**Product**
Bench prototype segments for an intravascular robot, enlarged for handling. A set is one middle segment and one end segment. They are passive.

**Who needs it and why**
Research groups developing magnetically guided robots want to try links, magnets and wiring by hand before they miniaturise. Each group orders its own set.

**Must fit**
- A clear test tube, 70 mm inside.
- Links to be designed later, on stock 4 mm pins: six places evenly round the bore, hinge lines tangential. The middle segment takes links at both ends, the end segment at one.
- Stock 4 × 2 mm disc magnets, which match the groups' test equipment: at least six evenly round each segment, north outward. Steel test parts must touch their faces.

**Targets**
- Open passage for flow and wires: at least 32 mm round.
- Each segment no longer than 35 mm, for bends in the tube.
- Nothing facing the tube wall more than 0.5 mm proud of the surface beside it.
- Complete set no heavier than 45 g.
- Each hinge point takes a 25 N pull on its pin, along the bore.
- Each magnet stays in place under a 10 N pull.

**Use**
- Dry indoor bench, up to 40 °C, moved by hand.
- Demonstration and fit trials only; no medical use.

**Volume and cost**
- Five sets a year.
- Aim for under $100 a set to make, with no money tied up in tooling.

**Making**
We are a small prototype workshop with a lathe, a small mill, a laser cutter, and resin and filament printers. Outside suppliers cover moulding, casting, sheet work, powder printing and catalogue parts.

# The design

**What has to fit between the passage and the tube**

The segment lives between a 32 mm passage and a 70 mm tube. In that wall I need six hinge points at each linked end and at least six magnets. The hardest load is 25 N on a hinge pin along the bore. Six links pulling together put 150 N through a segment.

I choose a hexagonal band. A round one would also fit the tube, but it rolls on the bench and offers no flats to locate magnets and hinges. A hexagon whose corners just touch the tube would measure about 60.6 mm across flats. I take 52 mm: with rounded corners it is 59.8 mm across, which leaves 5.1 mm to the tube at each corner.

The hinge eyes are 7 mm wide. An 8 mm wall carries them with 0.5 mm to spare on each side, so nothing enters the passage. The bore is then 36 mm across flats.

**One ring, used three times**

The middle segment needs hinges at both ends. Printed in one piece, its lower hinges would hold the band 6.25 mm above the bed, and the band would need support between them. Instead I make a ring with one plain face and one hinged face. Two rings bonded back to back form the middle segment, and a third is the end segment. One shape covers the set.

That is 15 rings a year. Even a $3,000 mould would add $200 to each ring in its first year. Milling avoids the mould, but the magnet pockets and hinge bores face six ways, so each ring must be indexed round. Filament printing makes every hole in one run with no tooling, and the cost aim settles it.

The ring prints on its plain face, hinges up, without support. Printed on edge, the top of the bore would be an unsupported span of about 19 mm. The price of lying flat is that the hinge jaws bend across their layers, their weak direction.

**Hinge eyes that print without drooping**

Each eye is 12 mm long, with a 4.3 mm bore for the 4 mm pin. That gives 0.3 mm of play, and 0.3 mm rounded ends lead the pin in. A lying round hole droops at the top, so the bore has a 45° teardrop roof. Its peak would leave only 0.46 mm of plastic under the 3.5 mm outer radius, about two layers. I open it with a 1.2 mm slot, which also lets a blade clear strings. The pin slides in from the end; the slot is far too narrow to snap it through.

Under a pull, the pin bears on the two sloping flanks. At 25 N each flank takes 25/√2 = 17.7 N, about 2.4 mm from the weakest jaw section. That section is 1.39 mm thick and 11.4 mm long between the rounded ends:

- Bending: 17.7 × 2.4 / (11.4 × 1.39² / 6) = 11.6 MPa.
- Direct tension: 12.5 / (11.4 × 1.39) = 0.8 MPa.
- Total: 12.4 MPa.

This load chooses the filament. Across the layers I count on about 25 MPa for PLA, 18 for ABS and 17 for PETG, and I use 60% of each: 15, 10.8 and 10.2 MPa. Only PLA passes, at room temperature. It limits use to below 50 °C, but it is already weaker on a 40 °C bench, which this sum doesn't cover. A 10 mm eye would reach 15 MPa and leave no margin, so I keep 12 mm.

**Magnets that steel can touch**

Magnets buried during a paused print would be held safely, but steel parts could not touch them. I use blind pockets, one in the middle of each flat. A pocket is 1.8 mm deep with a flat floor, so the 2 mm magnet seats squarely and stands 0.2 mm proud.

The pocket is 4.3 mm across, which leaves 0.15 mm all round for epoxy. It prints lying, so it too has a teardrop roof, cut off by a 1.7 mm bridge at 2.2 mm above its axis. The roof corners let out air and spare glue. About 17 mm² of rim is bonded; at an assumed 2 MPa it holds 34 N.

The pocket sets the width of the band. At 8.8 mm wide with the pocket in the middle, 2.2 mm of plastic remains above it, behind its lead-in, and about the same below. A 12 mm band would make the middle segment 36.5 mm long, over the limit.

The middle segment carries twelve magnets, more than the six required. Filling only one half would make an outside magnet pull it 4.4 mm off its middle.

**Holding the halves true while the glue sets**

With all north poles outward, neighbouring magnets across the seam repel and push the halves askew in wet glue. Two bought 3 × 8 mm dowel pins, 50 mm apart in opposite corners, line them up. They are non-magnetic stainless steel, so that they leave the field alone.

The holes are drawn 3.4 mm across and 4.4 mm deep. They should print 0.1 to 0.2 mm small and still leave room for glue. The end ring has the same holes, left empty.

The seam has about 1,100 mm² of bond, so 150 N is only 0.14 MPa. A 0.3 mm chamfer round the bed edges takes up the flare of the first layer.

**Keeping the set light**

One ring has about 12.1 cm³ of volume. Solid PLA at 1.24 g/cm³ would weigh 15 g a ring, or 45 g for three before any magnets. I print four perimeters with 30% infill. The perimeters put solid plastic under the jaw roots, and the set comes to an estimated 32 g.

There are no motors, boards or cables. The open bore is the route for any wiring added later.

**Assembly and repair**

1. Print three rings, clear the strings, and try a pin or magnet in each hole.
2. Mark the north faces. Glue in one magnet at a time, and let it set before fitting its neighbour. Use no heat.
3. Glue both dowels into one plain face, spread a thin film of epoxy, and push on the second ring.
4. Support the lower band and weight the upper one between the hinge eyes, so that no eye carries the weight. Wipe the seam and check the step across it.

A broken end ring is replaced with its glued magnets. A broken eye on the middle segment costs both bonded rings and their magnets.

**Check against the brief**

- **70 mm tube:** met, 59.8 mm across corners.
- **Links on 4 mm pins:** met, six at each linked end, with 4.3 mm bores.
- **Magnets:** met, twelve and six, north outward, with their faces open to steel.
- **Passage of 32 mm:** met, 36 mm.
- **Length of 35 mm:** met, 30.1 mm and 15.05 mm.
- **0.5 mm proud:** met at the magnets, 0.2 mm. Dowel play allows about 0.3 mm at the seam, to be gauged on the first set.
- **45 g:** met by estimate at 32 g, to be weighed.
- **25 N on a pin:** to be tested at 40 °C; calculated at 12.4 MPa against 15 at room temperature, for a link that pulls both ends of the pin evenly.
- **10 N on a magnet:** to be tested; estimated at 34 N.
- **40 °C, dry bench:** PLA serves below 50 °C, but its strength across the layers at 40 °C isn't shown and has to be measured before release.
- **$100 and no tooling:** no tooling is needed. The $100 is not costed: print time, bought parts and hours of gluing have to be added up. One printed shape, holes used as printed, and stock magnets and pins serve it.

**Weak spots still open**

- A sideways knock 2.5 mm above the bore axis acts on a jaw with a 2.9 mm lever. It reaches 15 MPa at about 19 N, and a 10 cm drop onto a hard floor may crack a jaw. A taller, closed eye would be stronger, but it would lengthen the segment and be harder to clean. The length limit leaves (35 − 30.1)/2 = 2.45 mm for it at each end; the eye must be redrawn, or the groups asked whether they take the risk.
- The hinge axis is 2.8 mm above the band, so a link's eye must reach less than that from the pin's axis where it passes the band. That leaves under 0.8 mm of wall round a 4 mm pin, on the side that takes the pull. A steel link this thin can still hold 25 N; a thicker eye would need the axis raised, within the same 2.45 mm.
- On edge, the end segment rests on a magnet's rim and the band's edge, and leans atan(0.2/2.55) = 4.5°. It tips easily and is better stored on its plain face.

design.py (build123d, millimetres) builds the pieces and their assembly, and ends with product, the parts list, where each made piece names the folder of its shop programs. Its other words: bodies: what moves as one, the first standing still; joins: how the copies of a body hold; joints: a tree, each at 0 in the pose drawn; loose: taken away before the rest moves; stops: copies that meet at the end of a range; order: each copy with the way it comes from, and how far; show: about six seconds of the product at work; yearly: how many are made in a year; spec: the ratings, loads, sizes and flows of such a product.

FILE: design.py
"""Ring segments of an enlarged intravascular robot prototype.

Three equal printed rings, each with six hinge clips and six disc magnets. Two, bonded back to
back, are the middle segment; the third stands loose as the end segment. The segments are
passive: they carry no motor, wire or board, and their clips are empty.
"""

import math

from build123d import *


# Ring: its bore runs along z, its plain face lies on z = 0
MATERIAL = "PLA"  # the filament that holds most across its layers, the way that the jaws bend; for use under 50 C
SIDES = 6
ACROSS_FLATS = 52
WALL = 8
RING_WIDTH = 8.8
CORNER_RADIUS = 0.8
BORE_CORNER_RADIUS = 1.5
BED_CHAMFER = 0.3  # two of them make the seam of the middle segment
OUTER_FLAT = ACROSS_FLATS / 2
INNER_FLAT = OUTER_FLAT - WALL
MID_WALL = OUTER_FLAT - WALL / 2

# Hinge clip: a slotted eye on the middle of each side
CLIP_LENGTH = 12
CLIP_WIDTH = 7
CLIP_AXIS_HEIGHT = 2.8  # above the ring's face
CLIP_BORE = 4.3  # runs on a stock 4 mm pin, which slides in from the end
CLIP_SLOT = 1.2
CLIP_END_RADIUS = 0.3

# All holes are used as printed
# Clip bores and magnet pockets print lying: their tops are teardrops, which don't droop
TEARDROP_ANGLE = 45  # from upright
LEAD_IN = 0.3  # at the mouth of each pocket and dowel hole

# Stock disc magnet 4 x 2, nickel-plated NdFeB, one glued into each flat
# North poles point outward
MAGNET_D = 4
MAGNET_THICKNESS = 2
MAGNET_CHAMFER = 0.15
MAGNET_PROUD = 0.2
MAGNET_FACE_R = MAGNET_D / 2 - MAGNET_CHAMFER
POCKET_D = 4.3  # leaves a bond line of 0.15
POCKET_DEPTH = MAGNET_THICKNESS - MAGNET_PROUD  # the magnet seats on a flat floor
POCKET_ROOF = 2.2  # above the axis: a short bridge caps the teardrop, and its corners let out air and spare glue
POCKET_HEIGHT = RING_WIDTH / 2

# Two non-magnetic pins ISO 2338 3 x 8 (A1) line up the paired rings, whose magnets push them askew
# while the glue sets; the end ring is the same piece, and its holes stay empty
DOWEL_D = 3
DOWEL_LENGTH = 8
DOWEL_CHAMFER = 0.3
DOWEL_SPACING = 50
DOWEL_HOLE_D = 3.4  # prints 0.1 to 0.2 small, which leaves a bond line of 0.1 to 0.15
DOWEL_HOLE_DEPTH = 4.4

# The middle segment stands on its two lowest magnets
AXIS_HEIGHT = OUTER_FLAT + MAGNET_PROUD

# The end segment, placed by the middle of its lowest edge; it rests on that edge and on the rim of a magnet
END_SIDEWAYS = 2
END_DISTANCE = 55
END_YAW = -2.5
END_LEAN = math.degrees(math.atan2(MAGNET_PROUD, RING_WIDTH - POCKET_HEIGHT - MAGNET_FACE_R))
END_GAP = 29.9  # along the bore, from its top clip to that of the middle segment
END_TAKEN_AWAY = 30

# Places on a ring: the middle of each clip's axis, each pocket's mouth (z outward, y toward the clips), the dowel holes
SIDE_TURNS = [Rot(0, 0, k * 360 / SIDES) for k in range(SIDES)]
CLIPS = [turn * Location((0, MID_WALL, RING_WIDTH + CLIP_AXIS_HEIGHT), (0, 0, 90)) for turn in SIDE_TURNS]
POCKETS = [turn * Location((0, OUTER_FLAT, POCKET_HEIGHT), (-90, 0, 180)) for turn in SIDE_TURNS]
DOWEL_SPOTS = [(-DOWEL_SPACING / 2, 0), (DOWEL_SPACING / 2, 0)]

# Places of the three rings on the bench
REAR = Location((0, 0, AXIS_HEIGHT), (-90, 0, 0))
FRONT = Location((0, 0, AXIS_HEIGHT), (90, 0, 0))
END = Pos(END_SIDEWAYS, END_DISTANCE, 0) * Rot(0, 0, END_YAW) * Rot(END_LEAN, 0, 0) * Location((0, RING_WIDTH, OUTER_FLAT), (90, 0, 0))

STANDING = (Align.CENTER, Align.CENTER, Align.MIN)
HANGING = (Align.CENTER, Align.CENTER, Align.MAX)


def teardrop(d):
    """The section of a hole that prints lying: round, with two flanks that meet toward +y."""
    r, lean = d / 2, math.radians(TEARDROP_ANGLE)
    x, y = r * math.cos(lean), r * math.sin(lean)
    with BuildSketch() as section:
        with BuildLine():
            ThreePointArc((-x, y), (0, -r), (x, y))
            Polyline((x, y), (0, r / math.sin(lean)), (-x, y))
        make_face()
    return section.sketch


def hinge_clip():
    """One clip about its own axis, which runs along y; its root reaches into the ring."""
    bore = teardrop(CLIP_BORE)
    with BuildPart() as clip:
        with BuildSketch(Plane.XZ):
            Circle(CLIP_WIDTH / 2)
            Rectangle(CLIP_WIDTH, CLIP_WIDTH / 2, align=(Align.CENTER, Align.MAX))
            add(bore, mode=Mode.SUBTRACT)
            Rectangle(CLIP_SLOT, CLIP_WIDTH, align=(Align.CENTER, Align.MIN), mode=Mode.SUBTRACT)
        extrude(amount=CLIP_LENGTH / 2, both=True)
        # Round ends lead the hinge pin into the bore
        fillet(clip.faces().filter_by(Axis.Y).edges(), CLIP_END_RADIUS)
    return clip.part


def magnet_pocket():
    """A flat-floored pocket down from z = 0, with its roof toward +y and a round lead-in."""
    section = teardrop(POCKET_D)
    with BuildPart() as pocket:
        extrude(section, amount=POCKET_DEPTH, dir=(0, 0, -1))
        split(bisect_by=Plane.XZ.offset(-POCKET_ROOF))
        Cone(POCKET_D / 2, POCKET_D / 2 + LEAD_IN, LEAD_IN, align=HANGING)
    return pocket.part


def dowel_hole():
    """A flat-ended hole up from z = 0, with its lead-in."""
    with BuildPart() as hole:
        Cylinder(DOWEL_HOLE_D / 2, DOWEL_HOLE_DEPTH, align=STANDING)
        Cone(DOWEL_HOLE_D / 2 + LEAD_IN, DOWEL_HOLE_D / 2, LEAD_IN, align=STANDING)
    return hole.part


def make_ring():
    clip, pocket, hole = hinge_clip(), magnet_pocket(), dowel_hole()
    with BuildPart() as ring:
        # Hexagonal band
        with BuildSketch() as band:
            RegularPolygon(OUTER_FLAT, SIDES, major_radius=False)
            fillet(band.vertices(), CORNER_RADIUS)
        extrude(amount=RING_WIDTH)
        with BuildSketch() as bore:
            RegularPolygon(INNER_FLAT, SIDES, major_radius=False)
            fillet(bore.vertices(), BORE_CORNER_RADIUS)
        extrude(amount=RING_WIDTH, mode=Mode.SUBTRACT)
        chamfer(ring.edges().group_by(Axis.Z)[0], BED_CHAMFER)

        # Hinge clips
        with Locations(*CLIPS):
            add(clip)

        # Magnet pockets
        with Locations(*POCKETS):
            add(pocket, mode=Mode.SUBTRACT)

        # Dowel holes in two opposite corners of the plain face
        with Locations(*DOWEL_SPOTS):
            add(hole, mode=Mode.SUBTRACT)
    return ring.part


def make_magnet():
    with BuildPart() as magnet:
        Cylinder(MAGNET_D / 2, MAGNET_THICKNESS, align=STANDING)
        chamfer(magnet.edges().filter_by(GeomType.CIRCLE), MAGNET_CHAMFER)
    return magnet.part


def make_dowel():
    with BuildPart() as dowel:
        Cylinder(DOWEL_D / 2, DOWEL_LENGTH, align=STANDING)
        chamfer(dowel.edges().filter_by(GeomType.CIRCLE), DOWEL_CHAMFER)
    return dowel.part


def magnets_of(ring_number):
    return [f"Magnet-{(ring_number - 1) * SIDES + k + 1}" for k in range(SIDES)]


def magnet_steps(ring_number, place):
    """The steps that take up a ring and push a magnet squarely into each of its flats."""
    ways = [list(Plane(place * pocket).z_dir) for pocket in POCKETS]
    pushes = [{"put": [name], "from": way, "travel": 10} for name, way in zip(magnets_of(ring_number), ways)]
    return [{"put": [f"Ring-{ring_number}"]}, *pushes]


if __name__ == "__main__":
    ring, magnet, dowel = make_ring(), make_magnet(), make_dowel()
    assembly = Compound(children=[
        REAR * ring,  # Ring-1
        FRONT * ring,  # Ring-2
        END * ring,  # Ring-3
        *[place * pocket * Pos(0, 0, -POCKET_DEPTH) * magnet for place in (REAR, FRONT, END) for pocket in POCKETS],  # Magnet
        *[REAR * Pos(x, y, -DOWEL_LENGTH / 2) * dowel for x, y in DOWEL_SPOTS],  # Dowel
    ])

DOWELS = [f"Dowel-{k + 1}" for k in range(len(DOWEL_SPOTS))]

product = {
    "name": "Intravascular robot prototype segments",
    "yearly": 5,
    "pieces": {
        "Ring": {"folder": "ring", "material": MATERIAL, "finish": "#b01e1c plastic"},
        "Magnet": {"bought": "MAGNET 4x2", "material": "NdFeB N52", "finish": "nickel", "grams": 0.19},
        "Dowel": {"bought": "ISO2338 3x8", "material": "stainless steel 303"},
    },
    "bodies": {
        "middle segment": ["Ring-1", "Ring-2", *magnets_of(1), *magnets_of(2), *DOWELS],
        "end segment": ["Ring-3", *magnets_of(3)],
    },
    "joins": [
        ["Ring-1", "Ring-2", "glue"],  # epoxy, weighted on the band between the clips; its film is drawn with no thickness
        *[[name, f"Ring-{number}", "glue"] for number in (1, 2) for name in DOWELS],
        *[[name, f"Ring-{number}", "glue"] for number in (1, 2, 3) for name in magnets_of(number)],
    ],
    # The segments have no axis or drive of their own. The end segment only stands on the bench: along the bore
    # it can be pushed up until the clips meet, and the other way it is taken away
    "joints": [
        {"name": "gap", "type": "slide", "on": "middle segment", "moves": "end segment", "loose": True,
         "at": [END_SIDEWAYS, END_DISTANCE, AXIS_HEIGHT], "axis": [0, 1, 0], "range": [-END_GAP, END_TAKEN_AWAY]},
    ],
    "stops": [{"joint": "gap", "at": -END_GAP, "between": ["Ring-3", "Ring-1"]}],
    "order": [
        {"group": "rear half", "steps": magnet_steps(1, REAR)},
        {"group": "front half", "steps": magnet_steps(2, FRONT)},
        {"group": "end ring", "steps": magnet_steps(3, END)},
        {"put": ["@rear half"]},
        {"put": DOWELS, "from": [0, -1, 0], "travel": 15},
        {"put": ["@front half"], "from": [0, -1, 0], "travel": 20},
        {"put": ["@end ring"], "from": [0, 0, 1], "travel": 60},
    ],
    "show": [
        {"move": {"gap": -END_GAP}, "seconds": 1.5},
        {"move": {"gap": -END_GAP}, "seconds": 1},
        {"move": {"gap": END_TAKEN_AWAY}, "seconds": 2},
        {"move": {"gap": 0}, "seconds": 1.5},
    ],
    "spec": {"grams": 32},
}
